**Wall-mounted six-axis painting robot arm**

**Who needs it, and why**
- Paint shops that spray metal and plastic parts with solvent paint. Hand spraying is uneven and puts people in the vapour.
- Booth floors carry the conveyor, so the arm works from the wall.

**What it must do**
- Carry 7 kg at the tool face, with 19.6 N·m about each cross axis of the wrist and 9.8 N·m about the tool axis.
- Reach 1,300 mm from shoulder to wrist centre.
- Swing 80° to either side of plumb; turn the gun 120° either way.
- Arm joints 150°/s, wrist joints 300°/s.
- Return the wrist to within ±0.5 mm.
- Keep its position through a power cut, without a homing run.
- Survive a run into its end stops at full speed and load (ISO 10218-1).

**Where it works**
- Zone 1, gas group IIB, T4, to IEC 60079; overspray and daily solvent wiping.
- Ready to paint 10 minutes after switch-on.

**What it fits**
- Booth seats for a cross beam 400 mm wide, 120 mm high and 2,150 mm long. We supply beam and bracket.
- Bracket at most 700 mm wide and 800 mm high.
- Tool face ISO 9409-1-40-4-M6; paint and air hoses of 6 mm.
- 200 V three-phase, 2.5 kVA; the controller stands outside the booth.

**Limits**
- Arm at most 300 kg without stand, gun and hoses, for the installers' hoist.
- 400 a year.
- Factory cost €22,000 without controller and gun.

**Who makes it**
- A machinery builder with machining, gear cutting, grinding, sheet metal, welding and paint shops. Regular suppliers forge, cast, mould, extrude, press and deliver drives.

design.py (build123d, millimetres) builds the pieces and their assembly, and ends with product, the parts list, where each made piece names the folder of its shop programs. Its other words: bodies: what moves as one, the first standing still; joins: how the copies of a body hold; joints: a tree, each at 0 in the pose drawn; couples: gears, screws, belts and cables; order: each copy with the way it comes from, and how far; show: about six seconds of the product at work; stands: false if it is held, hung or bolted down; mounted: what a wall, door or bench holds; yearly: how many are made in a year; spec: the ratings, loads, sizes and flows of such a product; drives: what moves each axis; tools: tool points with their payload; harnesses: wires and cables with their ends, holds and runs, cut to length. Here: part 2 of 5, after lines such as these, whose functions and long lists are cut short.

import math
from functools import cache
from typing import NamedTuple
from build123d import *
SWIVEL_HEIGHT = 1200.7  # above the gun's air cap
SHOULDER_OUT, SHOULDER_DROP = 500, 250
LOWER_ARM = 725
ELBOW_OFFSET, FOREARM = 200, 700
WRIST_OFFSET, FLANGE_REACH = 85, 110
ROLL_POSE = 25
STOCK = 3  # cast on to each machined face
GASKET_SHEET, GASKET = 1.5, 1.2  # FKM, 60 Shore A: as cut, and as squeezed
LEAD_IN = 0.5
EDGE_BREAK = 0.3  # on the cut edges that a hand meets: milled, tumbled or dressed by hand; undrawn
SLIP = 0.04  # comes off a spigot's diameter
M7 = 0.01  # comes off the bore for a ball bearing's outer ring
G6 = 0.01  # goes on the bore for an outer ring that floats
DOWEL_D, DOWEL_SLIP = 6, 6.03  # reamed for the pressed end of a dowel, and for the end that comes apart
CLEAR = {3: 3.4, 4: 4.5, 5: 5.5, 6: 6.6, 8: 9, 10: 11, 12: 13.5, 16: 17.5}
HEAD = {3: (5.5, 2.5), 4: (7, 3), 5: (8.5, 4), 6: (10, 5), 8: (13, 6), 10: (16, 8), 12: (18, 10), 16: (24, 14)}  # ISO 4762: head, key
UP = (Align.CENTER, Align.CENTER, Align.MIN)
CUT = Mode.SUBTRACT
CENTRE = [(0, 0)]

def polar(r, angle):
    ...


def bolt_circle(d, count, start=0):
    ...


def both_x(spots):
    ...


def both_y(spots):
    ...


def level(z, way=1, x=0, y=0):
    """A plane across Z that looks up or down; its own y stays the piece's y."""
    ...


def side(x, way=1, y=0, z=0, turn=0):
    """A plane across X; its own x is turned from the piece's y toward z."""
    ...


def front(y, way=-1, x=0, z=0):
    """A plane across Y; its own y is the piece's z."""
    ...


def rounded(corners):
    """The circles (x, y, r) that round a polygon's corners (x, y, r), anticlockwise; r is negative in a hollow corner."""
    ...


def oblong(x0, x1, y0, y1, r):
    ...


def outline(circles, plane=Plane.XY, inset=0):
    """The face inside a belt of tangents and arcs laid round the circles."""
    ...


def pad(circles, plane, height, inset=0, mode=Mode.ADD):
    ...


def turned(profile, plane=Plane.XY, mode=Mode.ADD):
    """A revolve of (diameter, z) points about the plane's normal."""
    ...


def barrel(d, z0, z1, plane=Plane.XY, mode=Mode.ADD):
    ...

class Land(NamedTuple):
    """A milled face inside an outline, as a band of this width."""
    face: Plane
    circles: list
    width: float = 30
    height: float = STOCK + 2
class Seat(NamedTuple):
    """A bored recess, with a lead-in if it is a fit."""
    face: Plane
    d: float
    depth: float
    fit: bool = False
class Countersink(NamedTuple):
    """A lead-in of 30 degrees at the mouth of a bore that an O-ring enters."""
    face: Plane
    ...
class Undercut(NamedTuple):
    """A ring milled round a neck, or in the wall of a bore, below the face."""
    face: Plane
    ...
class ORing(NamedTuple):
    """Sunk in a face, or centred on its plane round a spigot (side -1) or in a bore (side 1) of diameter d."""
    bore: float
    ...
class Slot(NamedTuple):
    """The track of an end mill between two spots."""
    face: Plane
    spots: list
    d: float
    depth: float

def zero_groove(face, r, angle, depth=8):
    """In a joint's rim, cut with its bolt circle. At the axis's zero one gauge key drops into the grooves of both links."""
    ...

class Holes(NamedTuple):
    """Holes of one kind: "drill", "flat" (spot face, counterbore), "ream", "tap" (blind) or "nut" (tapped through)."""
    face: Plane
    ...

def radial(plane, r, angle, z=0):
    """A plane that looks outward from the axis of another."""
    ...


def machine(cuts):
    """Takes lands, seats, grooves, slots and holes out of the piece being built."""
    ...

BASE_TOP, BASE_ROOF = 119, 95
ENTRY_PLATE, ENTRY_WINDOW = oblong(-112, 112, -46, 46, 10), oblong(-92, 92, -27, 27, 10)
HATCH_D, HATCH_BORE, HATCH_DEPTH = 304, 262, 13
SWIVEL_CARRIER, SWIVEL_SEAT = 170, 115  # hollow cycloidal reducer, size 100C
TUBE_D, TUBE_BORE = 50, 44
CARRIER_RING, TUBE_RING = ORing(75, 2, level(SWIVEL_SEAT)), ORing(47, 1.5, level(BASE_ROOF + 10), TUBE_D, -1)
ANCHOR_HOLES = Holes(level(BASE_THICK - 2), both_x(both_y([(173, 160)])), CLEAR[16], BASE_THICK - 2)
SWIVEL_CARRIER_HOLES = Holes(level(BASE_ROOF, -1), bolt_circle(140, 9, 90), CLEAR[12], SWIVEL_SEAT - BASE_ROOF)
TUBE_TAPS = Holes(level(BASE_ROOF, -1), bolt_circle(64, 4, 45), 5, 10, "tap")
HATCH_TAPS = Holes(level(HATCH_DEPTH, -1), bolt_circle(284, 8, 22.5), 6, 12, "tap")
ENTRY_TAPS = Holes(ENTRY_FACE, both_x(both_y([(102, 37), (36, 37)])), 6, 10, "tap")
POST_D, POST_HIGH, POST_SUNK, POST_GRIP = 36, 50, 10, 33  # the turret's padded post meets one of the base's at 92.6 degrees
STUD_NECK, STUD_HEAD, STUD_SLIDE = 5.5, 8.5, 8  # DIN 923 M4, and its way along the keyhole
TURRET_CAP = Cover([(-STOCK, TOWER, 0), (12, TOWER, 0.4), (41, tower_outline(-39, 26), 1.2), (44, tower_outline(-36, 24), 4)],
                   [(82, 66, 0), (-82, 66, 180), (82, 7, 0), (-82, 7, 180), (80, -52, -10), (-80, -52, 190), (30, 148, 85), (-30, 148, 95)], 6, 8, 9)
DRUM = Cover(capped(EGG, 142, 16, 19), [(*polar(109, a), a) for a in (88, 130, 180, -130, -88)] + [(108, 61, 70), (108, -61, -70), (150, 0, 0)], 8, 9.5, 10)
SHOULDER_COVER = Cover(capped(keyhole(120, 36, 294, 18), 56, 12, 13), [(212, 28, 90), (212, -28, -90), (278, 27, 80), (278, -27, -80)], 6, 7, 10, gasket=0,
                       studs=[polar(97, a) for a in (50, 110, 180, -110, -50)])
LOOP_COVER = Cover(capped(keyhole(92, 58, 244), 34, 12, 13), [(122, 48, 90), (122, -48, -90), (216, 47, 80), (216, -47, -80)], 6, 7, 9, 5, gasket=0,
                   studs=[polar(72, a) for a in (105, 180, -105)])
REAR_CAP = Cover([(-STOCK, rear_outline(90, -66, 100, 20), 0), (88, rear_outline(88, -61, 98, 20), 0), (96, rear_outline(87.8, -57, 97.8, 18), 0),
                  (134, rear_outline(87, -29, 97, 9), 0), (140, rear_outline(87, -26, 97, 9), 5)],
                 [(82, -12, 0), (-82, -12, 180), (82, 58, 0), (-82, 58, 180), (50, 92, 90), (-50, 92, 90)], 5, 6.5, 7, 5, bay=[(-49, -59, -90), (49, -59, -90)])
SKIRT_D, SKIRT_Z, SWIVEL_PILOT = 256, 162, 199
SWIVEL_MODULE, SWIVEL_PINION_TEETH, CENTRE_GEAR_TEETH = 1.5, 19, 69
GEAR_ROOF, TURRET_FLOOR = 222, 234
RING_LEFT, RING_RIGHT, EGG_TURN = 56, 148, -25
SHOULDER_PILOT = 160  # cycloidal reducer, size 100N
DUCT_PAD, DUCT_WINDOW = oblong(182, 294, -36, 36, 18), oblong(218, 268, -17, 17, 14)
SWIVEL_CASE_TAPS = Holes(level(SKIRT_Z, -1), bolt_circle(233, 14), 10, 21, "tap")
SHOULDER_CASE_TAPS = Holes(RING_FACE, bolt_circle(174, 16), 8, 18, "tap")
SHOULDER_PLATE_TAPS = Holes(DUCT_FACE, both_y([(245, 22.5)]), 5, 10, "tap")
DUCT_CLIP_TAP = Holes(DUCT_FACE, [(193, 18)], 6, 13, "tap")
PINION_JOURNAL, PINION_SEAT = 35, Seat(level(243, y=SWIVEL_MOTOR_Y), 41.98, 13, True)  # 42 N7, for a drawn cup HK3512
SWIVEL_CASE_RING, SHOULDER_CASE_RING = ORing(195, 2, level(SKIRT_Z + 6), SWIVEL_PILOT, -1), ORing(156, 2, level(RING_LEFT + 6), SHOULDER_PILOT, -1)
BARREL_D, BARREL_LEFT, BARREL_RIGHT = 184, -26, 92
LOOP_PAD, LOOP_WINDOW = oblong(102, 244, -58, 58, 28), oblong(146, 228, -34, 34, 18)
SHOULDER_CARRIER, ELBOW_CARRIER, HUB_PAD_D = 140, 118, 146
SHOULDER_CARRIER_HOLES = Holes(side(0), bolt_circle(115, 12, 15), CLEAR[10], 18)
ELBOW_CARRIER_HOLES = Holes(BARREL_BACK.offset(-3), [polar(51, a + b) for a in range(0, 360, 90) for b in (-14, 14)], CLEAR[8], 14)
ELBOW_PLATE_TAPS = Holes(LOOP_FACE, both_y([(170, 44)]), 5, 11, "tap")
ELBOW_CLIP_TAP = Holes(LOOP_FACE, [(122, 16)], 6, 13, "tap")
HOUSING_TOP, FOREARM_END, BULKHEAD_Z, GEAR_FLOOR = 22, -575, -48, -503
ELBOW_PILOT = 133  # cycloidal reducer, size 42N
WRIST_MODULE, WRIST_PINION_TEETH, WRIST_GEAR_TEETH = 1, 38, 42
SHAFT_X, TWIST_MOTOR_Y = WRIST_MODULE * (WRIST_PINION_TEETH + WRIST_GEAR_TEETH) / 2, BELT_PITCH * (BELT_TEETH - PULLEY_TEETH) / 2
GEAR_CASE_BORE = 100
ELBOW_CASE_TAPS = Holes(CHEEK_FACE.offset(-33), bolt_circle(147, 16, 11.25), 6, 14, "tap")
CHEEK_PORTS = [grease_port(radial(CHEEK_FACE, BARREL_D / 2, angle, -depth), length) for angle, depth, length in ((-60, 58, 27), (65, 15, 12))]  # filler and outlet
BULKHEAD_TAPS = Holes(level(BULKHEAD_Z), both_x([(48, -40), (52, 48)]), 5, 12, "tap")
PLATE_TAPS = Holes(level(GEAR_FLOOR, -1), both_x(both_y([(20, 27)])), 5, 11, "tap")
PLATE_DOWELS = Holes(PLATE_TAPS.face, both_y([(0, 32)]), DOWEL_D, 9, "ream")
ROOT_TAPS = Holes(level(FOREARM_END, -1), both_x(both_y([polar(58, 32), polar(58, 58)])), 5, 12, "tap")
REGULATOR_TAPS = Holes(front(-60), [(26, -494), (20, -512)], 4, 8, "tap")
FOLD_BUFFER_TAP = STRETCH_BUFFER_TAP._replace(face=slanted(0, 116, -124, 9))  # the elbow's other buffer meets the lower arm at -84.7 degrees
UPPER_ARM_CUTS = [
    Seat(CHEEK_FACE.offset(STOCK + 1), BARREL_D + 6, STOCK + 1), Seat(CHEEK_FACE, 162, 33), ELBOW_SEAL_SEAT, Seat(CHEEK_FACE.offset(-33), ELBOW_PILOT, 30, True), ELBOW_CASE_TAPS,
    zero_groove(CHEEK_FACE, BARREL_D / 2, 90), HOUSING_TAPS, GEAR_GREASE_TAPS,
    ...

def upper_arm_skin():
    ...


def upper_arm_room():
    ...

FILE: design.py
def make_upper_arm():
    with BuildPart() as arm:
        add(upper_arm_skin())
        add(upper_arm_room(), mode=CUT)
        machine(UPPER_ARM_CUTS + CHEEK_PORTS[0] + CHEEK_PORTS[1] + [FOLD_BUFFER_TAP])
    return arm.part


# ---------------------------------------------------------------- wrist housing and nose (origin where roll and bend cross; the bend axis runs to -y)
NECK_TOP, NECK_FLANGE, NECK_D, NECK_BORE = 94, 88, 121, 62
SNOUT_D, SNOUT_END, SNOUT_BORE = 98, 35, 70
SNOUT_SEAT, SNOUT_FLOOR = 5, 3  # depth of the bend carrier's seat, and the least metal behind it
NOSE_RIM, NOSE_SEAT, NOSE_END, TWIST_SEAT = 57, 62, -80, -68
NECK_ROWS = [(-48, 30, -28, 0), (-40, 62, -31, 22), (-22, 86, -33, 38), (0, 95, -34, 44), (30, 97, -36, 48), (56, 99, -42, 50), (72, 99, -47, 49), (90, 99, -49, 49)]  # z, width, y from, to
NOSE_ROWS = [(66, -30, -2, 70, 84), (62, -41, 14, 62, 98), (50, -53, 33, 55, 113), (28, -57, 45, 52, 124), (0, -59, 46, 50, 128),
             (-25, -55, 45, 50, 127), (-48, -47, 43, 50, 124), (-68, -39, 39, 50, 121), (NOSE_END - STOCK, -35, 35, 50, 120)]  # z, x from, to, out from, to
NECK_HOLES = Holes(level(NECK_TOP), bolt_circle(110, 6), CLEAR[5], NECK_TOP - NECK_FLANGE + STOCK)
CARRIER_ANGLES = (20, -20, -68)
CARRIER_SPOTS = both_x([polar(42, a) for a in CARRIER_ANGLES])
SNOUT_HOLES = Holes(front(-SNOUT_END), CARRIER_SPOTS, CLEAR[4], 16)
NOSE_FACE, NOSE_TIP = front(-NOSE_SEAT, 1), level(NOSE_END, -1, y=-WRIST_OFFSET)
NOSE_TAPS = Holes(NOSE_FACE, bolt_circle(84, 12, 15), 3, 6, "tap")
TWIST_TAPS = Holes(NOSE_TIP.offset(NOSE_END - TWIST_SEAT), bolt_circle(56, 8, 22.5), 3, 6, "tap")
BEND_HOLDER_SEAT, TWIST_HOLDER_SEAT = Seat(NOSE_FACE.offset(-1), 66, 5, True), Seat(TWIST_TAPS.face, 47, 13, True)
NECK_RING, SNOUT_RING = ORing(59, 1.5, level(NECK_TOP - 5), NECK_BORE, -1), ORing(74, 1.5, front(-SNOUT_END))
BEND_RING, TWIST_RING = ORing(89.5, 1, NOSE_FACE.offset(2.4), 90, 1), ORing(49, 1, level(TWIST_SEAT))
NOSE_GREASE_TAP = Holes(front(-128, x=-22), CENTRE, 6, 24, "nut")
NECK_GREASE_TAP = Holes(front(49, 1, z=36), CENTRE, 6, 22, "nut")
WRIST_HOUSING_CUTS = [
    Land(level(NECK_TOP), [(0, 0, NECK_D / 2)], 34), Seat(level(NECK_TOP), NECK_BORE, 12, True), Countersink(level(NECK_TOP), NECK_BORE, 1.5),
    Undercut(level(NECK_FLANGE), 100, 124, 6), NECK_HOLES,
    Seat(front(-SNOUT_END - 12), SNOUT_D + 3, 12), Seat(front(-SNOUT_END), SNOUT_BORE, SNOUT_SEAT, True), SNOUT_RING.groove, SNOUT_HOLES,
    Holes(front(40, 1), both_x([polar(47, a) for a in CARRIER_ANGLES]), 18, 40 + SNOUT_END - SNOUT_HOLES.depth, "flat"), NECK_GREASE_TAP]
NOSE_CUTS = [
    Seat(front(-NOSE_RIM + 8, 1), SNOUT_D + 6, 8), Seat(front(-NOSE_RIM, 1), 90, NOSE_SEAT - NOSE_RIM, True), Seat(NOSE_FACE, 74, 1), BEND_HOLDER_SEAT, NOSE_TAPS,
    BEND_RING.groove, zero_groove(front(-NOSE_RIM, 1), SNOUT_D / 2, 180),
    Land(NOSE_TIP, [(0, 0, 36)]), Seat(NOSE_TIP, 62, TWIST_SEAT - NOSE_END, True), TWIST_HOLDER_SEAT, Seat(NOSE_TIP.offset(-40), 26 - M7, 9, True), TWIST_TAPS,
    NOSE_GREASE_TAP, zero_groove(NOSE_TIP, 35, 90 + ROLL_POSE)]  # its mate is the flange's dowel hole


def oval(z, x0, x1, y0, y1, full=2.3):
    """A section between an ellipse and a rounded square."""
    swell = lambda t: math.copysign(abs(t) ** (2 / full), t)
    points = [((x0 + x1 + (x1 - x0) * swell(c)) / 2, (y0 + y1 + (y1 - y0) * swell(s)) / 2, z) for c, s in bolt_circle(2, 16, 90)]
    return Face(Wire([Edge.make_spline(points, periodic=True, parameters=list(range(17)))]))


@cache
def wrist_housing_skin():
    with BuildPart() as skin:
        loft([oval(z, -w / 2, w / 2, y0, y1, 2) for z, w, y0, y1 in NECK_ROWS])
        barrel(NECK_D, NECK_FLANGE - 2, NECK_TOP + STOCK)
        turned([(0, -4), (70, -4), (90, 6), (SNOUT_D, 17), (SNOUT_D, SNOUT_END + STOCK), (0, SNOUT_END + STOCK)], front(0))
    return skin.part


@cache
def wrist_housing_room():
    with BuildPart() as room:
        turned([(0, -29), (36, -29), (NECK_BORE - 6, -16), (NECK_BORE - 6, 20), (66, 36), (66, 53), (78, 66), (NECK_BORE - 8, 80), (NECK_BORE - 8, NECK_TOP + 8), (0, NECK_TOP + 8)], level(0, y=2))
        barrel(SNOUT_BORE + 12, SNOUT_END - SNOUT_SEAT - SNOUT_FLOOR, SNOUT_END, front(0), CUT)  # backs the seat and its O-ring's groove
        turned([(0, -6), (50, -6), (SNOUT_BORE - 6, 4), (SNOUT_BORE - 6, SNOUT_END + 12), (0, SNOUT_END + 12)], front(0))
    return room.part


def make_wrist_housing():
    with BuildPart() as housing:
        add(wrist_housing_skin())
        add(wrist_housing_room(), mode=CUT)
        machine(WRIST_HOUSING_CUTS)
    return housing.part


@cache
def wrist_nose_skin():
    with BuildPart() as skin:
        loft([oval(z, x0, x1, -far, -near, 2 if z < -60 else 2.3) for z, x0, x1, near, far in NOSE_ROWS[::-1]])
        turned([(0, NOSE_RIM - STOCK), (SNOUT_D, NOSE_RIM - STOCK), (SNOUT_D, 72), (90, 82), (70, 92), (0, 92)], front(0))
    return skin.part


@cache
def wrist_nose_room():
    with BuildPart() as room:
        turned([(0, 45), (84, 45), (84, NOSE_SEAT - STOCK), (60, NOSE_SEAT - STOCK), (52, 104), (40, 112), (0, 114)], front(0))
        turned([(0, 8), (56, 8), (56, -9), (43, -9), (42, -29), (32, -36), (31, -40), (23, -40), (23, -70), (0, -70)], NOSE_TIP)
        loft([oval(*row) for row in ((-14, -36, 24, -114, -78), (0, -48, 36, -119, -75), (28, -46, 34, -114, -75), (48, -38, 18, -102, -75))], ruled=True)
    return room.part


def make_wrist_nose():
    with BuildPart() as nose:
        add(wrist_nose_skin())
        add(wrist_nose_room(), mode=CUT)
        machine(NOSE_CUTS)
    return nose.part


# ---------------------------------------------------------------- where the links stand
ON_WALL = Plane((0, 0, SWIVEL_HEIGHT), (1, 0, 0), (0, -1, 0)).location
ON_LOWER = ON_WALL * Pos(0, -SHOULDER_DROP, SHOULDER_OUT)
ON_UPPER = Pos(0, -SHOULDER_OUT - LOWER_ARM - ELBOW_OFFSET, SWIVEL_HEIGHT - SHOULDER_DROP)
ON_ROOT = ON_UPPER * Pos(0, 0, -FOREARM)
ON_WRIST = ON_ROOT * Rot(0, 0, ROLL_POSE)


# ---------------------------------------------------------------- turned pieces (axis along z)
def stepped(z, *steps, inside=False, edge=LEAD_IN):
    """(diameter, z) points of a stepped shaft or bore from z upward; each step is (diameter, to z). Every outer corner has a lead-in."""
    way, points = -1 if inside else 1, []
    sizes = [-way * math.inf, *(d for d, _ in steps), -way * math.inf]
    for before, (d, top), after in zip(sizes, steps, sizes[2:]):
        eased = d - way * 2 * edge
        points += [(eased, z), (d, z + edge)] if way * (d - before) > 2 * edge else [(d, z)]
        points += [(d, top - edge), (eased, top)] if way * (d - after) > 2 * edge else [(d, top)]
        z = top
    return points


def bored(z, *steps):
    return stepped(z, *steps, inside=True)


class Teeth(NamedTuple):
    module: float
    count: int
    low: float
    high: float
    backlash: float = 0.06

    @property
    def tip(self):
        return self.module * (self.count + 2)


class Turning(NamedTuple):
    """A turned piece, with the holes, teeth and keyway (width, depth from the axis, from, to) that follow, and grooves for circlips and O-rings (diameter, from, to), outside and in the bore."""
    outer: list
    bore: list = []
    holes: list = []
    teeth: Teeth = None
    keyway: tuple = None
    grooves: list = []
    bore_grooves: list = []


def half_tooth(module, count, radius, backlash):
    """Half the angle of a 20 degree involute tooth at this radius."""
    involute = lambda a: math.tan(a) - a
    pitch_r = module * count / 2
    base_r = pitch_r * math.cos(math.radians(20))
    return math.degrees((math.pi * module / 2 - backlash) / (2 * pitch_r) + involute(math.radians(20)) - involute(math.acos(min(1, base_r / radius))))


def gear_outline(teeth):
    m, count = teeth.module, teeth.count
    root, tip = m * (count / 2 - 1.25), teeth.tip / 2 + 0.05
    foot = max(root + 0.1, m * count / 2 * math.cos(math.radians(20)))
    edges = []
    for k in range(count):
        at = lambda r, way, n=k: polar(r, 360 * n / count + way * half_tooth(m, count, r, teeth.backlash))
        for way in (-1, 1):
            edges += [Edge.make_line(at(root, way), at(foot, way)), Edge.make_three_point_arc(at(foot, way), at((foot + tip) / 2, way), at(tip, way))]
        edges += [Edge.make_line(at(tip, -1), at(tip, 1)), Edge.make_line(at(root, 1), at(root, -1, k + 1))]
    return Wire(edges)


def cross_hole(d, z):
    """For a spring pin, along y."""
    return Holes(front(-d / 2, z=z), CENTRE, PIN_D, d)


def set_screw_hole(d, bore, z, angle=0):
    return Holes(radial(level(z), d / 2, angle), CENTRE, 4, (d - bore) / 2 + 2, "nut")


def turn(piece):
    with BuildPart() as part:
        turned([(0, piece.outer[0][1]), *piece.outer, (0, piece.outer[-1][1])])
        if piece.bore:
            turned([(0, piece.bore[0][1]), *piece.bore, (0, piece.bore[-1][1])], mode=CUT)
        if piece.teeth:
            gaps = Face(Wire.make_circle(piece.teeth.tip / 2 + 1), [gear_outline(piece.teeth)])
            extrude(level(piece.teeth.low) * gaps, piece.teeth.high - piece.teeth.low, dir=(0, 0, 1), mode=CUT)
        if piece.keyway:
            width, depth, low, high = piece.keyway
            with Locations((depth / 2, 0, low)):
                Box(depth, width, high - low, align=UP, mode=CUT)
        for d, low, high in piece.grooves:
            turned([(d, low), (d + 4, low), (d + 4, high), (d, high)], mode=CUT)
        for groove in piece.bore_grooves:
            barrel(*groove, mode=CUT)
        machine(piece.holes)
    return part.part


SHAFT_D, PIN_D, PIN_LENGTH, HUB_OD, QUILL_D = 10, 3, 16, 18, 20
TIGHT, PRESS = 0.01, 0.03  # go on a shaft for a bearing's inner ring, and on a pressed holder
END_FLOAT, BEARING_SHIM = 0.1, 0.5  # shims are chosen to give the float
NEEDLE_SEAT = 13.98  # 14 N7, for a drawn cup HK1010
CENTRE_GEAR_Z, SWIVEL_SHAFT_END, SWIVEL_PINION_TOP = 196, 245, 278
INPUT_GRIP = 24  # under the screw that draws an input gear on to its shaft
ROLL_SEAT, ROLL_OUTPUT, ROLL_INPUT = 121, 99, 152.5  # above the wrist centre
ROLL_PILOT, ROLL_REGISTER, ROLL_HUB_GRIP = 62, 3.7, 7  # H7 on the h7 spigot of the roll unit's output
ROOT_END, ROOT_TOP = 101, FOREARM + FOREARM_END
PLATE_THICK, RETAINER_THICK = 20, 1.5
PINION_PIN_Z, BEND_GEAR_Z, PLATE_Z = 163.5, 166, FOREARM + GEAR_FLOOR - PLATE_THICK
MITRE_FRONT, MITRE_PIN, MITRE_BACK = 6.5, 14.5, 19  # from the apex
BEVEL_FRONT, BEVEL_SCREW, BEVEL_BACK = 20, 27.5, 33
BEVEL_TURNS, DOG_D, DOG_LENGTH = (-90, 90 + 180 / 30), 2.5, 1
BEND_SEAT, WAVE_SEAT = 43, 47  # along the bend axis
TWIST_OUTPUT, TWIST_PIN_Z = -96, -63.5
SLEEVE_SHOULDER, SLEEVE_END = 59, 64
COLLAR_LOW, COLLAR_HIGH = -49, -39  # between the tool shaft's bearings
BULKHEAD_THICK, COUPLING_Z = 8, BULKHEAD_Z - 11
BELT_Z, PULLEY_PIN = BULKHEAD_Z - 8.5, -12
# The belt stage hangs in the bulkhead, on a short shaft of its own, and plugs into the centre shaft by a third jaw coupling.
TWIST_COUPLING_Z = BELT_Z + PULLEY_PIN - 4.5
TOP_BEARING = (SHAFT_D, 19, 7)  # 3800: two rows of balls take the moment of the overhung pulley
SIDE_SHAFT_TOP, CENTRE_SHAFT_TOP = (FOREARM + z - 23 for z in (COUPLING_Z, TWIST_COUPLING_Z))
CENTRE_TURN = ROLL_POSE + 180 / 20
PULLEY_TURN = CENTRE_TURN + 90

CENTRE_GEAR_HOLES = Holes(level(14), bolt_circle(72, 6), CLEAR[5], 14)
TUBE_HOLES = Holes(level(BASE_ROOF - 5, -1), TUBE_TAPS.spots, CLEAR[5], 5)
ROOT_HOLES = Holes(level(ROOT_END + 6, -1), ROOT_TAPS.spots, CLEAR[5], ROOT_TOP - ROOT_END - 6)
ROLL_CASE_TAPS = Holes(level(ROOT_TOP + 8), bolt_circle(84, 12), 3, ROOT_TOP + 8 - ROLL_SEAT, "nut")
ROLL_HUB_HOLES = Holes(level(ROLL_OUTPUT - ROLL_HUB_GRIP, -1), bolt_circle(46, 8), CLEAR[4], ROLL_HUB_GRIP)
ROLL_GEAR_HOLES = Holes(level(8.5), bolt_circle(27.5, 6), CLEAR[3], 8.5)
CARRIER_HOLES = Holes(level(BEND_SEAT - 6, -1), bolt_circle(61, 8), CLEAR[3], 6)
WAVE_TAPS = Holes(level(WAVE_SEAT), bolt_circle(27, 4), 3, 3, "nut")
FLANGE_HOLES = Holes(level(TWIST_OUTPUT - 6, -1), [polar(17.5, a) for a in (120, 150, 210, 240, 300, 330)], CLEAR[4], 6)
FLANGE_FACE = level(-FLANGE_REACH, -1)
FLANGE_TAPS = Holes(FLANGE_FACE, bolt_circle(40, 4), 6, 9, "tap")  # ISO 9409-1-40-4-M6
DOWEL_SPOT, BRACKET_SPOTS = [polar(20, 45)], [polar(-4, 45), polar(7, 45)]
ADAPTER_THICK, ADAPTER_HIGH = 5, 11

CABLE_TUBE = Turning(stepped(BASE_ROOF - 5, (76, BASE_ROOF), (TUBE_D - SLIP, TURRET_FLOOR)),
                     stepped(BASE_ROOF - 5, (TUBE_BORE, TURRET_FLOOR), inside=True, edge=1.5), [TUBE_HOLES], grooves=[TUBE_RING.groove])
# The hard track of the elbow's oil seal: pressed on the reducer's carrier with retaining compound, it reaches over the end of the case.
# The heads of the case's bolts pass outside it, so that it can be pressed on before the reducer goes into the arm.
SEAL_TRACK, SEAL_TRACK_BORE, SEAL_SKIRT_BORE, SEAL_SKIRT_END = 136, ELBOW_CARRIER - SLIP - 0.06, ELBOW_PILOT + 0.6, -37.5
SEAL_SLEEVE = Turning(stepped(SEAL_SKIRT_END, (SEAL_TRACK, BARREL_LEFT), edge=EDGE_BREAK)[:2] + stepped(SEAL_SKIRT_END, (SEAL_TRACK, BARREL_LEFT), edge=1)[2:],
                      bored(SEAL_SKIRT_END, (SEAL_SKIRT_BORE, -31.5), (SEAL_TRACK_BORE, BARREL_LEFT)))
STOP_POST = Turning(stepped(0, (POST_D - SLIP, POST_HIGH)), bored(0, (CLEAR[16], POST_GRIP), (25, POST_HIGH)))
CENTRE_TEETH = Teeth(SWIVEL_MODULE, CENTRE_GEAR_TEETH, -2, 14, 0.08)
CENTRE_GEAR = Turning(stepped(-2, (CENTRE_TEETH.tip, 14)), bored(-2, (84, 0), (54, 14)), [CENTRE_GEAR_HOLES], CENTRE_TEETH)
SWIVEL_TEETH = Teeth(SWIVEL_MODULE, SWIVEL_PINION_TEETH, CENTRE_GEAR_Z - 3, CENTRE_GEAR_Z + 15, 0.08)
DRAW_SCREW_HOLES = [Holes(level(SWIVEL_TEETH.low, -1), CENTRE, 11, SWIVEL_SHAFT_END - INPUT_GRIP - SWIVEL_TEETH.low, "flat"),
                    Holes(level(SWIVEL_SHAFT_END - INPUT_GRIP, -1), CENTRE, CLEAR[6], INPUT_GRIP)]
KEYWAY_RUN_OUT = Holes(radial(level(SWIVEL_SHAFT_END + 4.5), 18, 0), CENTRE, 8, 9)
SWIVEL_PINION = Turning(stepped(SWIVEL_TEETH.low, (SWIVEL_TEETH.tip, SWIVEL_TEETH.high), (24, 229), (PINION_JOURNAL, SWIVEL_PINION_TOP)),
                        [(22, SWIVEL_SHAFT_END), *bored(0, (22, SWIVEL_PINION_TOP))[2:]], [*DRAW_SCREW_HOLES, KEYWAY_RUN_OUT], SWIVEL_TEETH,
                        (6, 13.8, SWIVEL_SHAFT_END + 6, SWIVEL_PINION_TOP))  # key DIN 6885 6 x 6
ROOT_RING = Turning(stepped(ROOT_END, (130, ROOT_END + 9), (132, ROOT_TOP), (GEAR_CASE_BORE - SLIP, ROOT_TOP + 8)), bored(ROOT_END, (100, ROOT_END + 7), (97, ROLL_SEAT), (74, ROOT_TOP + 8)),
                    [Holes(level(ROOT_END, -1), ROOT_HOLES.spots, 9.5, 6, "flat"), ROOT_HOLES, zero_groove(level(ROOT_END, -1), 65, 90), ROLL_CASE_TAPS])
# The bend tube hangs in one ball bearing, which a snap ring SB 32 shuts in against the roll hub's shoulder
ROLL_HUB_END, QUILL_GROOVE = BEVEL_BACK - 3, (33, BEVEL_BACK - 1.3, BEVEL_BACK)
ROLL_HUB = Turning(stepped(ROLL_HUB_END, (37, NECK_TOP - 10), (NECK_BORE - SLIP, NECK_TOP), (NECK_D, ROOT_END - 0.5), (80, ROOT_END + 8)),
                   bored(ROLL_HUB_END, (32 - M7, BEVEL_BACK + 7), (28, ROLL_OUTPUT), (ROLL_PILOT, ROLL_OUTPUT + ROLL_REGISTER), (75, ROOT_END + 8)),
                   [Holes(level(NECK_TOP - 10, -1), ROLL_HUB_HOLES.spots, 8, ROLL_OUTPUT - ROLL_HUB_GRIP - NECK_TOP + 10, "flat"),
                    Holes(level(ROLL_OUTPUT), ROLL_HUB_HOLES.spots, CLEAR[4], ROLL_HUB_GRIP),
                    Holes(level(ROOT_END - 0.5), NECK_HOLES.spots, 5, ROOT_END - 0.5 - NECK_TOP, "nut"), zero_groove(level(ROOT_END - 0.5), NECK_D / 2, 90, 5)],
                   grooves=[NECK_RING.groove], bore_grooves=[QUILL_GROOVE])
ROLL_TEETH = Teeth(WRIST_MODULE, WRIST_GEAR_TEETH, -2, 8.5)
ROLL_GEAR = Turning(stepped(-2, (ROLL_TEETH.tip, 8.5)), bored(-2, (34, 0), (21, 8.5)), [ROLL_GEAR_HOLES], ROLL_TEETH)
PINION_TEETH = Teeth(WRIST_MODULE, WRIST_PINION_TEETH, 2.5, 10.5)
WRIST_PINION = Turning(stepped(-10.5, (HUB_OD, 2.5), (PINION_TEETH.tip, 10.5)), bored(-10.5, (SHAFT_D, 10.5)), [cross_hole(HUB_OD, 0)], PINION_TEETH)
BEND_TEETH = Teeth(WRIST_MODULE, WRIST_GEAR_TEETH, BEND_GEAR_Z, BEND_GEAR_Z + 8)
TUBE_DOGS, SLEEVE_DOGS = ([Holes(radial(level(BEVEL_SCREW), QUILL_D / 2 + 0.5, turn + angle), CENTRE, DOG_D, DOG_LENGTH + 0.5, "flat") for angle in (0, 90)]
                          for turn in (ROLL_POSE + BEVEL_TURNS[0], BEVEL_TURNS[1]))  # for the points of the mitre gears' screws
BEND_TUBE = Turning(stepped(BEVEL_FRONT, (QUILL_D + TIGHT, BEND_GEAR_Z), (BEND_TEETH.tip, BEND_TEETH.high)),
                    bored(BEVEL_FRONT, (NEEDLE_SEAT, BEVEL_FRONT + 10), (11.5, BEND_TEETH.high - 10), (NEEDLE_SEAT, BEND_TEETH.high)), TUBE_DOGS, BEND_TEETH,
                    grooves=[(19, BEVEL_BACK + 7, BEVEL_BACK + 8.3)])  # DIN 471 20 x 1.2
BEND_CARRIER = Turning(stepped(SNOUT_END - 3.5, (SNOUT_BORE - SLIP, SNOUT_END), (SNOUT_D, NOSE_RIM - 1)),
                       bored(SNOUT_END - 3.5, (29, BEVEL_BACK), (32 - M7, BEND_SEAT), (70, BEND_SEAT + 2), (92, NOSE_RIM - 5), (95, NOSE_RIM - 1)),
                       [Holes(level(SNOUT_END - 3.5, -1), CARRIER_HOLES.spots, 6.2, BEND_SEAT - SNOUT_END - 2.5, "flat"), CARRIER_HOLES,
                        Holes(level(SNOUT_END, -1), CARRIER_SPOTS, 4, BEND_SEAT + 2 - SNOUT_END, "nut"), zero_groove(level(SNOUT_END, -1), SNOUT_D / 2, 180)])
# Bend sleeve and tool shaft each stand between two ball bearings, whose outer rings are shut in by a shoulder at either end.
BEND_SLEEVE = Turning(stepped(BEVEL_FRONT, (QUILL_D + TIGHT, BEVEL_BACK + 7), (23, WAVE_SEAT - 3), (34, WAVE_SEAT), (QUILL_D - SLIP, SLEEVE_SHOULDER), (17 + TIGHT, SLEEVE_END)),
                      bored(BEVEL_FRONT, (NEEDLE_SEAT, BEVEL_FRONT + 10), (11.5, SLEEVE_SHOULDER - 10), (NEEDLE_SEAT, SLEEVE_END)), [WAVE_TAPS, *SLEEVE_DOGS])
HOLDER_BACK = NOSE_SEAT + 1 + BEND_HOLDER_SEAT.depth
BEND_HOLDER = Turning(stepped(SLEEVE_SHOULDER - 0.5, (36, NOSE_SEAT + 1), (BEND_HOLDER_SEAT.d + PRESS, HOLDER_BACK)),
                      bored(SLEEVE_SHOULDER - 0.5, (26 - M7, SLEEVE_END + BEARING_SHIM), (23, HOLDER_BACK)),
                      [Holes(level(HOLDER_BACK), bolt_circle(46, 3, 90), 6, BEND_HOLDER_SEAT.depth)])  # for grease and a puller
TWIST_HOLDER = Turning(stepped(TWIST_SEAT, (TWIST_HOLDER_SEAT.d + PRESS, TWIST_SEAT + TWIST_HOLDER_SEAT.depth), (34, COLLAR_LOW)),
                       bored(TWIST_SEAT, (43, TWIST_SEAT + 8), (22, COLLAR_LOW - 8 - BEARING_SHIM), (26 - M7, COLLAR_LOW)),
                       [Holes(radial(level(TWIST_PIN_Z), 25, angle), CENTRE, 5, 5) for angle in (90, -90)])  # for the pin punch
TOOL_FLANGE = Turning(stepped(-FLANGE_REACH, (50, TWIST_OUTPUT + 1.5)), bored(-FLANGE_REACH, (25, 6 - FLANGE_REACH), (16, TWIST_OUTPUT), (44, TWIST_OUTPUT + 1.5)),
                      [Holes(FLANGE_FACE, FLANGE_HOLES.spots, 7.5, FLANGE_REACH + TWIST_OUTPUT - 6, "flat"), FLANGE_HOLES, FLANGE_TAPS, Holes(FLANGE_FACE, DOWEL_SPOT, DOWEL_D, 6, "ream")])
ADAPTER_HOLES = Holes(level(-FLANGE_REACH - ADAPTER_THICK, -1), FLANGE_TAPS.spots, CLEAR[6], ADAPTER_THICK)
BRACKET_HOLES = Holes(level(-FLANGE_REACH - 3), BRACKET_SPOTS, CLEAR[4], ADAPTER_HIGH - 3)
ADAPTER_DOWEL = Holes(level(-FLANGE_REACH), [(-x, y) for x, y in DOWEL_SPOT], DOWEL_SLIP, 3, "ream")  # blind, so that the pin is shut in
GUN_ADAPTER = Turning(stepped(-FLANGE_REACH - ADAPTER_HIGH, (29, -FLANGE_REACH - ADAPTER_THICK), (50, -FLANGE_REACH), (25 - SLIP, 4 - FLANGE_REACH)), [],
                      [Holes(level(-FLANGE_REACH), FLANGE_TAPS.spots, CLEAR[6], ADAPTER_THICK), Holes(level(4 - FLANGE_REACH), BRACKET_SPOTS, 7.5, 7, "flat"), BRACKET_HOLES,
                       ADAPTER_DOWEL])


def pinned_shaft(low, steps, pins, grooves=()):
    return Turning(stepped(low, *steps), [], [cross_hole(SHAFT_D + 1, z) for z in pins], grooves=list(grooves))


JOURNAL, PLATE_GROOVE = SHAFT_D + TIGHT, (9.6, PLATE_Z - 1.1, PLATE_Z)  # DIN 471 10 x 1
SIDE_SHAFT = pinned_shaft(PINION_PIN_Z - 10.5, [(JOURNAL, PLATE_Z + 10), (12, SIDE_SHAFT_TOP - 11), (JOURNAL, SIDE_SHAFT_TOP)], [PINION_PIN_Z, SIDE_SHAFT_TOP - 5.5], [PLATE_GROOVE])
CENTRE_SHAFT = pinned_shaft(MITRE_FRONT, [(JOURNAL, PLATE_Z + 5), (SHAFT_D - SLIP / 2, CENTRE_SHAFT_TOP)], [MITRE_PIN, CENTRE_SHAFT_TOP - 5.5], [PLATE_GROOVE])
PULLEY_SHAFT = pinned_shaft(TWIST_COUPLING_Z - 11, [(JOURNAL, BULKHEAD_Z - 2), (12.5, BULKHEAD_Z), (JOURNAL, BULKHEAD_Z + TOP_BEARING[2])], [TWIST_COUPLING_Z - 5.5, BELT_Z + PULLEY_PIN])
CROSS_SHAFT = pinned_shaft(MITRE_FRONT, [(JOURNAL, WRIST_OFFSET - MITRE_FRONT)], [MITRE_PIN, WRIST_OFFSET - MITRE_PIN])
TOOL_SHAFT = pinned_shaft(TWIST_SEAT - 12, [(JOURNAL, COLLAR_LOW), (12.5, COLLAR_HIGH), (JOURNAL, -MITRE_FRONT)], [-MITRE_PIN, TWIST_PIN_Z])


def make_cable_tube():
    return turn(CABLE_TUBE)


def make_elbow_seal_sleeve():
    return turn(SEAL_SLEEVE)


def make_stop_post():
    return turn(STOP_POST)


def make_centre_gear():
    return turn(CENTRE_GEAR)


def make_swivel_pinion():
    return turn(SWIVEL_PINION)


def make_root_ring():
    return turn(ROOT_RING)


def make_roll_hub():
    return turn(ROLL_HUB)


def make_roll_gear():
    return turn(ROLL_GEAR)


def make_wrist_pinion():
    return turn(WRIST_PINION)


def make_bend_tube():
    return turn(BEND_TUBE)


def make_bend_bearing_holder():
    return turn(BEND_HOLDER)


def make_twist_bearing_holder():
    return turn(TWIST_HOLDER)


def make_bend_carrier():
    return turn(BEND_CARRIER)


def make_bend_sleeve():
    return turn(BEND_SLEEVE)


def make_tool_flange():
    return turn(TOOL_FLANGE)


def make_gun_adapter():
    return turn(GUN_ADAPTER)


def make_side_shaft():
    return turn(SIDE_SHAFT)


def make_centre_shaft():
    return turn(CENTRE_SHAFT)


def make_pulley_shaft():
    return turn(PULLEY_SHAFT)


def make_cross_shaft():
    return turn(CROSS_SHAFT)


def make_tool_shaft():
    return turn(TOOL_SHAFT)


# ---------------------------------------------------------------- plates (underside on z = 0)
class Plate(NamedTuple):
    """A cut plate: its outline, cut windows, cut holes (diameter, spots), what is machined afterwards, and slotted ears for a cover's studs."""
    circles: list
    thick: float
    windows: list = []
    holes: list = []
    cuts: list = []
    ears: list = []

def plate_blank(plate):
    with BuildSketch() as blank:
        add(outline(plate.circles))
        for window in plate.windows:
            add(outline(window), mode=CUT)
        for x, y in plate.ears:
            add(outline([(x + slid, y, 8.5) for slid in (0, STUD_SLIDE)]))
            add(outline([(x + slid, y, STUD_NECK / 2 + 0.25) for slid in (0, STUD_SLIDE)]), mode=CUT)
            add(outline([(x + STUD_SLIDE, y, STUD_HEAD / 2 + 0.5)]), mode=CUT)
        for d, spots in plate.holes:
            with Locations(*spots):
                Circle(d / 2, mode=CUT)
    return blank.sketch


def cut_plate(plate):
    with BuildPart() as part:
        extrude(plate_blank(plate), plate.thick, dir=(0, 0, 1))
        machine(plate.cuts)
    return part.part


def gasket(rim, width, spots, size, eye):
    """A narrow band, so that the screws can squeeze it, led inside an eye round each of them."""
    with BuildSketch() as opening:
        add(outline(rim, inset=width))
        with Locations(*spots):
            Circle(eye, mode=CUT)
    with BuildPart() as sheet:
        extrude(plate_blank(Plate(rim, GASKET_SHEET, [], [(CLEAR[size], spots)])), GASKET_SHEET, dir=(0, 0, 1))
        extrude(opening.sketch.faces().sort_by(SortBy.AREA)[-1], GASKET_SHEET, dir=(0, 0, 1), mode=CUT)
    return sheet.part


def cover_gasket(cover):
    return gasket(cover.rim, cover.wall + 1, cover.spots, cover.size, cover.groove + 2)


def mirrored(right):
    return rounded(right + [(-x, y, r) for x, y, r in right[::-1]])


WRIST_MOTORS = [(SHAFT_X, 0), (-SHAFT_X, 0)]  # roll, bend
TWIST_MOTOR_TAPS = Holes(level(BULKHEAD_THICK), bolt_circle(70, 4, 45), 5, BULKHEAD_THICK, "nut")
WRIST_MOTOR_TAPS = TWIST_MOTOR_TAPS._replace(spots=[(x + u, y + v) for x, y in WRIST_MOTORS for u, v in TWIST_MOTOR_TAPS.spots])
TENSION_SPOTS, TENSION_TRAVEL, BELT_SLACK = both_x([(38, 11), (38, -14)]), 1.5, 5  # the twist motor slides on its plate to tighten the belt
TENSION_TAPS = TWIST_MOTOR_TAPS._replace(spots=[(x, TWIST_MOTOR_Y + y) for x, y in TENSION_SPOTS])
NOZZLE_TAP = TWIST_MOTOR_TAPS._replace(spots=[(0, -39)])
BULKHEAD = Plate(mirrored([(56, -48, 6), (71, -32, 6), (71, 34, 6), (60, 57, 6), (46, 60, 6), (45, 80, 5), (33, 92, 5)]), BULKHEAD_THICK, [],
                 [(47, WRIST_MOTORS), (44, [(0, TWIST_MOTOR_Y)]), (16, CENTRE)],
                 [*(Seat(level(BULKHEAD_THICK, 1, x, y), 50, BULKHEAD_THICK, True) for x, y in WRIST_MOTORS), Seat(level(0, -1), TOP_BEARING[1] - M7, TOP_BEARING[2], True),
                  Holes(level(BULKHEAD_THICK), BULKHEAD_TAPS.spots, CLEAR[5], BULKHEAD_THICK), WRIST_MOTOR_TAPS, TENSION_TAPS, NOZZLE_TAP])
TENSION_SLOTS = [Slot(level(BULKHEAD_THICK), [(x, y - TENSION_TRAVEL), (x, y + BELT_SLACK)], 6, BULKHEAD_THICK + 0.3) for x, y in TENSION_SPOTS]
TENSION_PLATE = Plate(mirrored([(45, -30, 5), (45, 18, 5), (33, 30, 5)]), BULKHEAD_THICK, [], [(47, CENTRE)],
                      [Seat(level(BULKHEAD_THICK), 50, BULKHEAD_THICK, True), *TENSION_SLOTS, TWIST_MOTOR_TAPS])
SHAFT_SPOTS = WRIST_MOTORS + CENTRE
BEARING_PLATE = Plate([(SHAFT_X, 0, 20), (20, 27, 7), (0, 32, 8), (-20, 27, 7), (-SHAFT_X, 0, 20), (-20, -27, 7), (0, -32, 8), (20, -27, 7)], PLATE_THICK, [], [],
                      [Holes(level(0, -1), SHAFT_SPOTS, 16.5, PLATE_THICK), *(Seat(level(0, -1, x, y), 19 + fit, 10, True) for (x, y), fit in zip(SHAFT_SPOTS, (-M7, -M7, G6))),
                       Holes(level(0, -1), PLATE_TAPS.spots, CLEAR[5], PLATE_THICK), Holes(level(0, -1), PLATE_DOWELS.spots, DOWEL_SLIP, PLATE_THICK + 1, "ream"),
                       *(Seat(level(PLATE_THICK, 1, x, y), 22, 7, True) for x, y in SHAFT_SPOTS)])
BEARING_RETAINER = Plate(BEARING_PLATE.circles, RETAINER_THICK, [], [(17, WRIST_MOTORS), (20, CENTRE), (CLEAR[5], PLATE_TAPS.spots)])  # the centre bearing floats
# Hard rings spread the preload of the carrier bolts over the lower arm's webs
SHOULDER_BOLT_RING = Plate([(0, 0, 70)], 5, [[(0, 0, 45)]], [(CLEAR[10], SHOULDER_CARRIER_HOLES.spots)])
ELBOW_BOLT_RING = Plate([(0, 0, 62.5)], 5, [oblong(-41, 41, -41, 41, 8)], [(CLEAR[8], ELBOW_CARRIER_HOLES.spots)])
SHOULDER_PLATE = Plate(SHOULDER_COVER.rim, 3, [[(0, 0, 102)], DUCT_WINDOW], [(CLEAR[6], SHOULDER_COVER.spots + DUCT_CLIP_TAP.spots), (CLEAR[5], SHOULDER_PLATE_TAPS.spots)],
                       ears=SHOULDER_COVER.studs)
ELBOW_PLATE = Plate(LOOP_COVER.rim, 3, [[(0, 0, 74)], LOOP_WINDOW], [(CLEAR[6], LOOP_COVER.spots + ELBOW_CLIP_TAP.spots), (CLEAR[5], ELBOW_PLATE_TAPS.spots)],
                    ears=LOOP_COVER.studs)
HATCH = Plate([(0, 0, HATCH_D / 2)], 4, [], [(CLEAR[6], HATCH_TAPS.spots)])
POWER_SOCKET, ENCODER_SOCKET = (-60, 44.5, 48), (-4, 31.8, 36)  # x, barrel, square of the screws: flameproof receptacles with MIL-DTL-5015 inserts 28 and 20
SOCKET_TAPS = Holes(level(6), [(x + u, v) for x, _, square in (POWER_SOCKET, ENCODER_SOCKET) for u, v in both_x(both_y([(square / 2, square / 2)]))], 4, 6, "nut")
PORT_TAPS = Holes(level(6), [(58, -14), (80, 13), (36, 13)], 20, 6, "nut")  # purge air in and out, battery
ENTRY_EARTH_TAP = Holes(level(6), [(30, -17)], 6, 6, "nut")  # the plate is bare under its lug and under the sockets' flanges
ENTRY = Plate(ENTRY_PLATE, 6, [], [(CLEAR[6], ENTRY_TAPS.spots), *((d + 0.5, [(x, 0)]) for x, d, _ in (POWER_SOCKET, ENCODER_SOCKET))], [SOCKET_TAPS, PORT_TAPS, ENTRY_EARTH_TAP])
DATA_PLATE = Plate(oblong(-100, 100, -40, 40, 5), 1.5)  # stiff enough to be tumbled
REGULATOR_AT, VALVE_AT = (-30, -517), (40, -540)
REGULATOR_SPOTS, VALVE_SPOTS = [(-22, 30), (-22, -30)], [(9, 9), (9, -9)]
EQUIPMENT_TAPS = Holes(level(4), [(x + u, z + v) for (x, z), spots in ((REGULATOR_AT, REGULATOR_SPOTS), (VALVE_AT, VALVE_SPOTS)) for u, v in spots], 4, 4, "nut")
REGULATOR_PLATE = Plate(oblong(-62, 60, -559, -482, 2), 4, [], [(CLEAR[4], REGULATOR_TAPS.spots)], [EQUIPMENT_TAPS])
GUN_HOLES = Holes(side(17, z=6), [(-80, 0), (-94, 0)], CLEAR[5], 10)
GUN_BRACKET = Plate(rounded([(17, -102, 1), (17, 0, 1), (-9, 0, 1), (-9, -20, 1), (7, -20, 2), (7, -102, 1)]), 12, [], [],
                    [Holes(front(0, 1, z=6), [(4, 0), (-7, 0)], 4, 10, "tap"), GUN_HOLES])

BEAM_LENGTH, BEAM_WIDE, BEAM_HIGH, BEAM_WALL, BEAM_CORNER = 2150, 400, 120, 6, 12
BEAM_FRONT, FOOT_TOP, UPRIGHT_HALF, UPRIGHT_TOP = 272, -385, 243, 305
UPRIGHT = Plate(oblong(-UPRIGHT_HALF, UPRIGHT_HALF, FOOT_TOP, UPRIGHT_TOP, 2), 20, [], [(HATCH_D + 12, CENTRE)],  # opening for the base hatch
                [Holes(level(20), ANCHOR_HOLES.spots, 16, 20, "nut")])
FOOT = Plate(oblong(-308, 308, BEAM_FRONT - BEAM_WIDE + 20, BEAM_FRONT - 20, 4), 12)
BRACKET_CHEEK = Plate(rounded([(FOOT_TOP, -95, 2), (90, -95, 10), (UPRIGHT_TOP, -30, 4), (UPRIGHT_TOP, 8, 4), (-70, 8, 30), (FOOT_TOP + 14, 235, 4), (FOOT_TOP, 235, 2)]), 12)


def make_beam():
    with BuildPart() as beam:
        with BuildSketch(Plane.YZ):
            RectangleRounded(BEAM_HIGH, BEAM_WIDE, BEAM_CORNER)
            RectangleRounded(BEAM_HIGH - 2 * BEAM_WALL, BEAM_WIDE - 2 * BEAM_WALL, BEAM_CORNER - BEAM_WALL, mode=CUT)
        extrude(amount=BEAM_LENGTH / 2, both=True)
    return beam.part


def make_bracket_upright():
    return cut_plate(UPRIGHT)


def make_bracket_foot():
    return cut_plate(FOOT)


def make_bracket_cheek():
    return cut_plate(BRACKET_CHEEK)


def make_bulkhead():
    return cut_plate(BULKHEAD)


def make_bearing_plate():
    return cut_plate(BEARING_PLATE)


def make_bearing_retainer():
    return cut_plate(BEARING_RETAINER)


def make_tension_plate():
    return cut_plate(TENSION_PLATE)


def make_shoulder_bolt_ring():
    return cut_plate(SHOULDER_BOLT_RING)


def make_elbow_bolt_ring():
    return cut_plate(ELBOW_BOLT_RING)


def make_shoulder_cable_plate():
    return cut_plate(SHOULDER_PLATE)


def make_elbow_cable_plate():
    return cut_plate(ELBOW_PLATE)


def make_base_hatch():
    return cut_plate(HATCH)


def make_hatch_gasket():
    return gasket(HATCH.circles, 5, HATCH_TAPS.spots, 6, 8)


def make_entry_plate():
    return cut_plate(ENTRY)


def make_entry_gasket():
    return gasket(ENTRY_PLATE, 5, ENTRY_TAPS.spots, 6, 8)


def make_data_plate():
    return cut_plate(DATA_PLATE)


def make_regulator_plate():
    return cut_plate(REGULATOR_PLATE)


def make_gun_bracket():
    return cut_plate(GUN_BRACKET)


def make_turret_cap_gasket():
    return cover_gasket(TURRET_CAP)


def make_drum_gasket():
    return cover_gasket(DRUM)


def make_rear_cap_gasket():
    return cover_gasket(REAR_CAP)


# ---------------------------------------------------------------- bought units
class Servo(NamedTuple):
    """A servo motor with brake and encoder: flange face on z = 0, the shaft toward -z."""
    square: float
    pilot: float
    bolts: float
    screw: int
    length: float
    shaft: float
    reach: float
    key: float
    key_length: float

    @property
    def end_tap(self):
        return Holes(level(-self.reach, -1), CENTRE, 6, 14, "nut")

    @property
    def side_tap(self):
        """For accessories."""
        return Holes(front(self.square / 2, 1, z=self.length - 50), CENTRE, 5, 6, "nut")

    @property
    def sockets(self):
        """Mouths of the power and the encoder socket, ordered for this harness, and the way that their plugs come out."""
        if self.square <= 60:
            return [(0, y, self.length) for y in (10, -10)], (0, 0, 1)
        return [(self.square / 2 + 12, y, self.length - 42) for y in (12, -12)], (0, 0, -1)


BIG_SERVO, ELBOW_SERVO, WRIST_SERVO = Servo(130, 110, 145, 8, 185, 22, 55, 6, 32), Servo(80, 70, 90, 6, 137, 19, 40, 6, 25), Servo(60, 50, 70, 5, 128, 14, 30, 5, 20)


def servo_stator(m):
    half, flange = m.square / 2, 2 * m.screw - 2
    corner = m.bolts / 2 - HEAD[m.screw][0] / 2 - 0.7
    with BuildPart() as stator:
        with BuildSketch():
            Rectangle(m.square, m.square)
            Circle(m.bolts / 2 + 1.25 * m.screw, mode=Mode.INTERSECT)
            with Locations(*bolt_circle(m.bolts, 4, 45)):
                Circle(CLEAR[m.screw] / 2, mode=CUT)
        extrude(amount=flange)
        with BuildSketch():  # windings and brake
            Rectangle(m.square, m.square)
            Rectangle(2 * corner, 2 * corner, rotation=45, mode=Mode.INTERSECT)
        extrude(amount=0.8 * m.length)
        turned([(0, -3), *stepped(-3, (m.pilot - SLIP, 1)), (0, 1)])
        turned([(0, 1), *stepped(1, (0.78 * m.square, m.length), edge=3), (0, m.length)])  # encoder
        mouths, out = m.sockets
        if out[2] < 0:
            pad(oblong(half - 18, half + 22, -24, 24, 4), level(mouths[0][2]), 26)
            machine([m.side_tap])
        turned([(0, -4), (m.shaft + 0.1, -4), (m.shaft + 0.1, flange), (half + 1, flange), (half + 1, 0.55 * m.length), (m.shaft + 0.1, 0.55 * m.length),
                (m.shaft + 0.1, 0.75 * m.length), (0, 0.75 * m.length)], mode=CUT)
    return stator.part


def servo_rotor(m):
    low, high = 2 * m.screw - 1.8, 0.55 * m.length - 0.2
    with BuildPart() as rotor:
        turned([(0, -m.reach), *stepped(-m.reach, (m.shaft, low), (m.square / 2, high), (m.shaft, 0.74 * m.length)), (0, 0.74 * m.length)])
        with Locations((m.shaft / 2, 0, 2.5 - m.reach)):
            Box(m.key - 1, m.key, m.key_length, align=UP)
        machine([m.end_tap] * (m.square > 60))
    return rotor.part


def keyed_bore(m, low, high):
    barrel(m.shaft, low, high, mode=CUT)
    with Locations((m.shaft / 2, 0, low)):
        Box(m.key - 0.4, m.key, high - low, align=UP, mode=CUT)


def ring(outer, bore, holes=(), grooves=()):
    """A plain stepped ring of a bought unit."""
    return turn(Turning(stepped(*outer), bored(*bore) if bore else [], list(holes), grooves=list(grooves)))


def tapped(face, spots, d, depth):
    return Holes(face, spots, d, depth, "nut")


SWIVEL_FLANGE_HOLES = Holes(level(SKIRT_Z - 22, -1), SWIVEL_CASE_TAPS.spots, CLEAR[10], 22)
SWIVEL_CARRIER_TAPS = tapped(level(SWIVEL_SEAT, -1), SWIVEL_CARRIER_HOLES.spots, 12, 23)
SWIVEL_INPUT_TAPS = tapped(level(CENTRE_GEAR_Z), CENTRE_GEAR_HOLES.spots, 5, 7.5)
SHOULDER_FLANGE_HOLES = Holes(level(RING_LEFT - 24, -1), SHOULDER_CASE_TAPS.spots, CLEAR[8], 24)
SHOULDER_CARRIER_TAPS = tapped(level(0, -1), SHOULDER_CARRIER_HOLES.spots, 10, 20)
ELBOW_FLANGE_HOLES = Holes(level(-44), ELBOW_CASE_TAPS.spots, CLEAR[6], 18)
ELBOW_CARRIER_TAPS = tapped(level(BARREL_LEFT + 3), ELBOW_CARRIER_HOLES.spots, 8, 19)
ROLL_FLANGE_HOLES = Holes(level(ROLL_SEAT - 8, -1), ROLL_CASE_TAPS.spots, 3.5, 8)
ROLL_OUTPUT_TAPS = tapped(level(ROLL_SEAT - ROLL_OUTPUT), ROLL_HUB_HOLES.spots, 4, 6)
ROLL_INPUT_TAPS = tapped(level(ROLL_SEAT - ROLL_INPUT, -1), ROLL_GEAR_HOLES.spots, 3, 4.5)
BEND_RING_TAPS = tapped(level(BEND_SEAT, -1), CARRIER_HOLES.spots, 3, 8)
BEND_FLANGE_HOLES = Holes(level(NOSE_SEAT - 11, -1), NOSE_TAPS.spots, 3.4, 11)
WAVE_HOLES = Holes(level(WAVE_SEAT + 7), WAVE_TAPS.spots, 3.4, 7)
TWIST_CASE_HOLES = Holes(level(TWIST_SEAT - 25, -1), TWIST_TAPS.spots, 3.4, 25)
TWIST_OUTPUT_TAPS = tapped(level(TWIST_OUTPUT, -1), FLANGE_HOLES.spots, 4, 8)


def make_swivel_reducer_case():
    return ring((122, (SWIVEL_PILOT, SKIRT_Z - 22), (250, SKIRT_Z), (SWIVEL_PILOT - SLIP, 181)), (122, (170.1, 132), (182.1, 172), (160.1, 181)),
                [SWIVEL_FLANGE_HOLES], [SWIVEL_CASE_RING.groove])


def make_swivel_reducer_carrier():
    return ring((SWIVEL_SEAT, (SWIVEL_CARRIER - SLIP, 132.1), (182, 171.9), (160, 187)), (SWIVEL_SEAT, (54, 160), (72.1, 170), (64.1, 187)), [SWIVEL_CARRIER_TAPS])


def make_swivel_reducer_input():
    return ring((160.1, (72, 169.9), (64, CENTRE_GEAR_Z - 8), (84 - SLIP, CENTRE_GEAR_Z)), (160.1, (54, CENTRE_GEAR_Z)), [SWIVEL_INPUT_TAPS])


def make_shoulder_reducer_case():
    return ring((8, (SHOULDER_PILOT, RING_LEFT - 24), (189, RING_LEFT), (SHOULDER_PILOT - SLIP, 78)), (8, (140.1, 18), (148.1, 66), (134.1, 78)),
                [SHOULDER_FLANGE_HOLES], [SHOULDER_CASE_RING.groove])


def make_shoulder_reducer_carrier():
    return ring((0, (SHOULDER_CARRIER - SLIP, 18.1), (148, 65.9), (134, 76)), (0, (26, 34), (38, 76)), [SHOULDER_CARRIER_TAPS])


def reducer_input(m, tip, stem, sleeve):
    """The input gear on the motor's shaft, in the motor's frame."""
    with BuildPart() as gear:
        turned([(0, tip), *stepped(tip, (stem, -m.reach - 5), (sleeve, -10)), (0, -10)])
        keyed_bore(m, -m.reach, -10)
        barrel(CLEAR[6], tip, -m.reach, mode=CUT)
        barrel(11, tip, -m.reach - INPUT_GRIP, mode=CUT)
    return gear.part


def make_shoulder_reducer_input():
    return reducer_input(BIG_SERVO, -86, 24, 36)


def make_elbow_reducer_case():
    return ring((-86, (ELBOW_PILOT - SLIP, -62), (159, -44), (ELBOW_PILOT, -32)), (-83, (112.1, -78), (125.1, -40), (118.1, -32)),
                [ELBOW_FLANGE_HOLES, Holes(level(-83), bolt_circle(70, 3), 36, 3)])


def make_elbow_reducer_carrier():
    return ring((-82.5, (112, -77.9), (125, -40.1), (ELBOW_CARRIER - SLIP, BARREL_LEFT + 3)), (-82.5, (20, -56), (32, BARREL_LEFT + 3)), [ELBOW_CARRIER_TAPS])


def make_elbow_reducer_input():
    return reducer_input(ELBOW_SERVO, -73.8, 18, 30)


ROLL_UNIT_OD = 95  # flange diameter
ROLL_UNIT_FT = 8  # flange thickness
ROLL_UNIT_PCD = 84  # flange bolt circle
ROLL_UNIT_N = 12  # flange screws
ROLL_UNIT_HOLE = 3.5  # flange screw holes
ROLL_UNIT_BODY = 74  # body diameter below and above the flange, h7 below
ROLL_UNIT_DEPTH = 25.5  # body below the seat
ROLL_UNIT_OUTZ = ROLL_SEAT - ROLL_OUTPUT  # output face above the seat
ROLL_UNIT_SPIGOT = 4  # the output stands so far out of the body
ROLL_UNIT_L = 54.5  # length of the hollow shaft, which is the length over all
ROLL_UNIT_BORE = 21  # free bore for the bend tube
ROLL_UNIT_SHAFT = 26  # shaft diameter at the output
ROLL_UNIT_OUTD = ROLL_PILOT - SLIP  # output face diameter
ROLL_UNIT_OPCD = 46  # output bolt circle
ROLL_UNIT_ON = 8  # output threads
ROLL_UNIT_OM = 4  # output thread
ROLL_UNIT_IND = 34  # input end diameter, h7
ROLL_UNIT_IPCD = 27.5  # input bolt circle
ROLL_UNIT_IM = 3  # input threads, six, for the roll gear
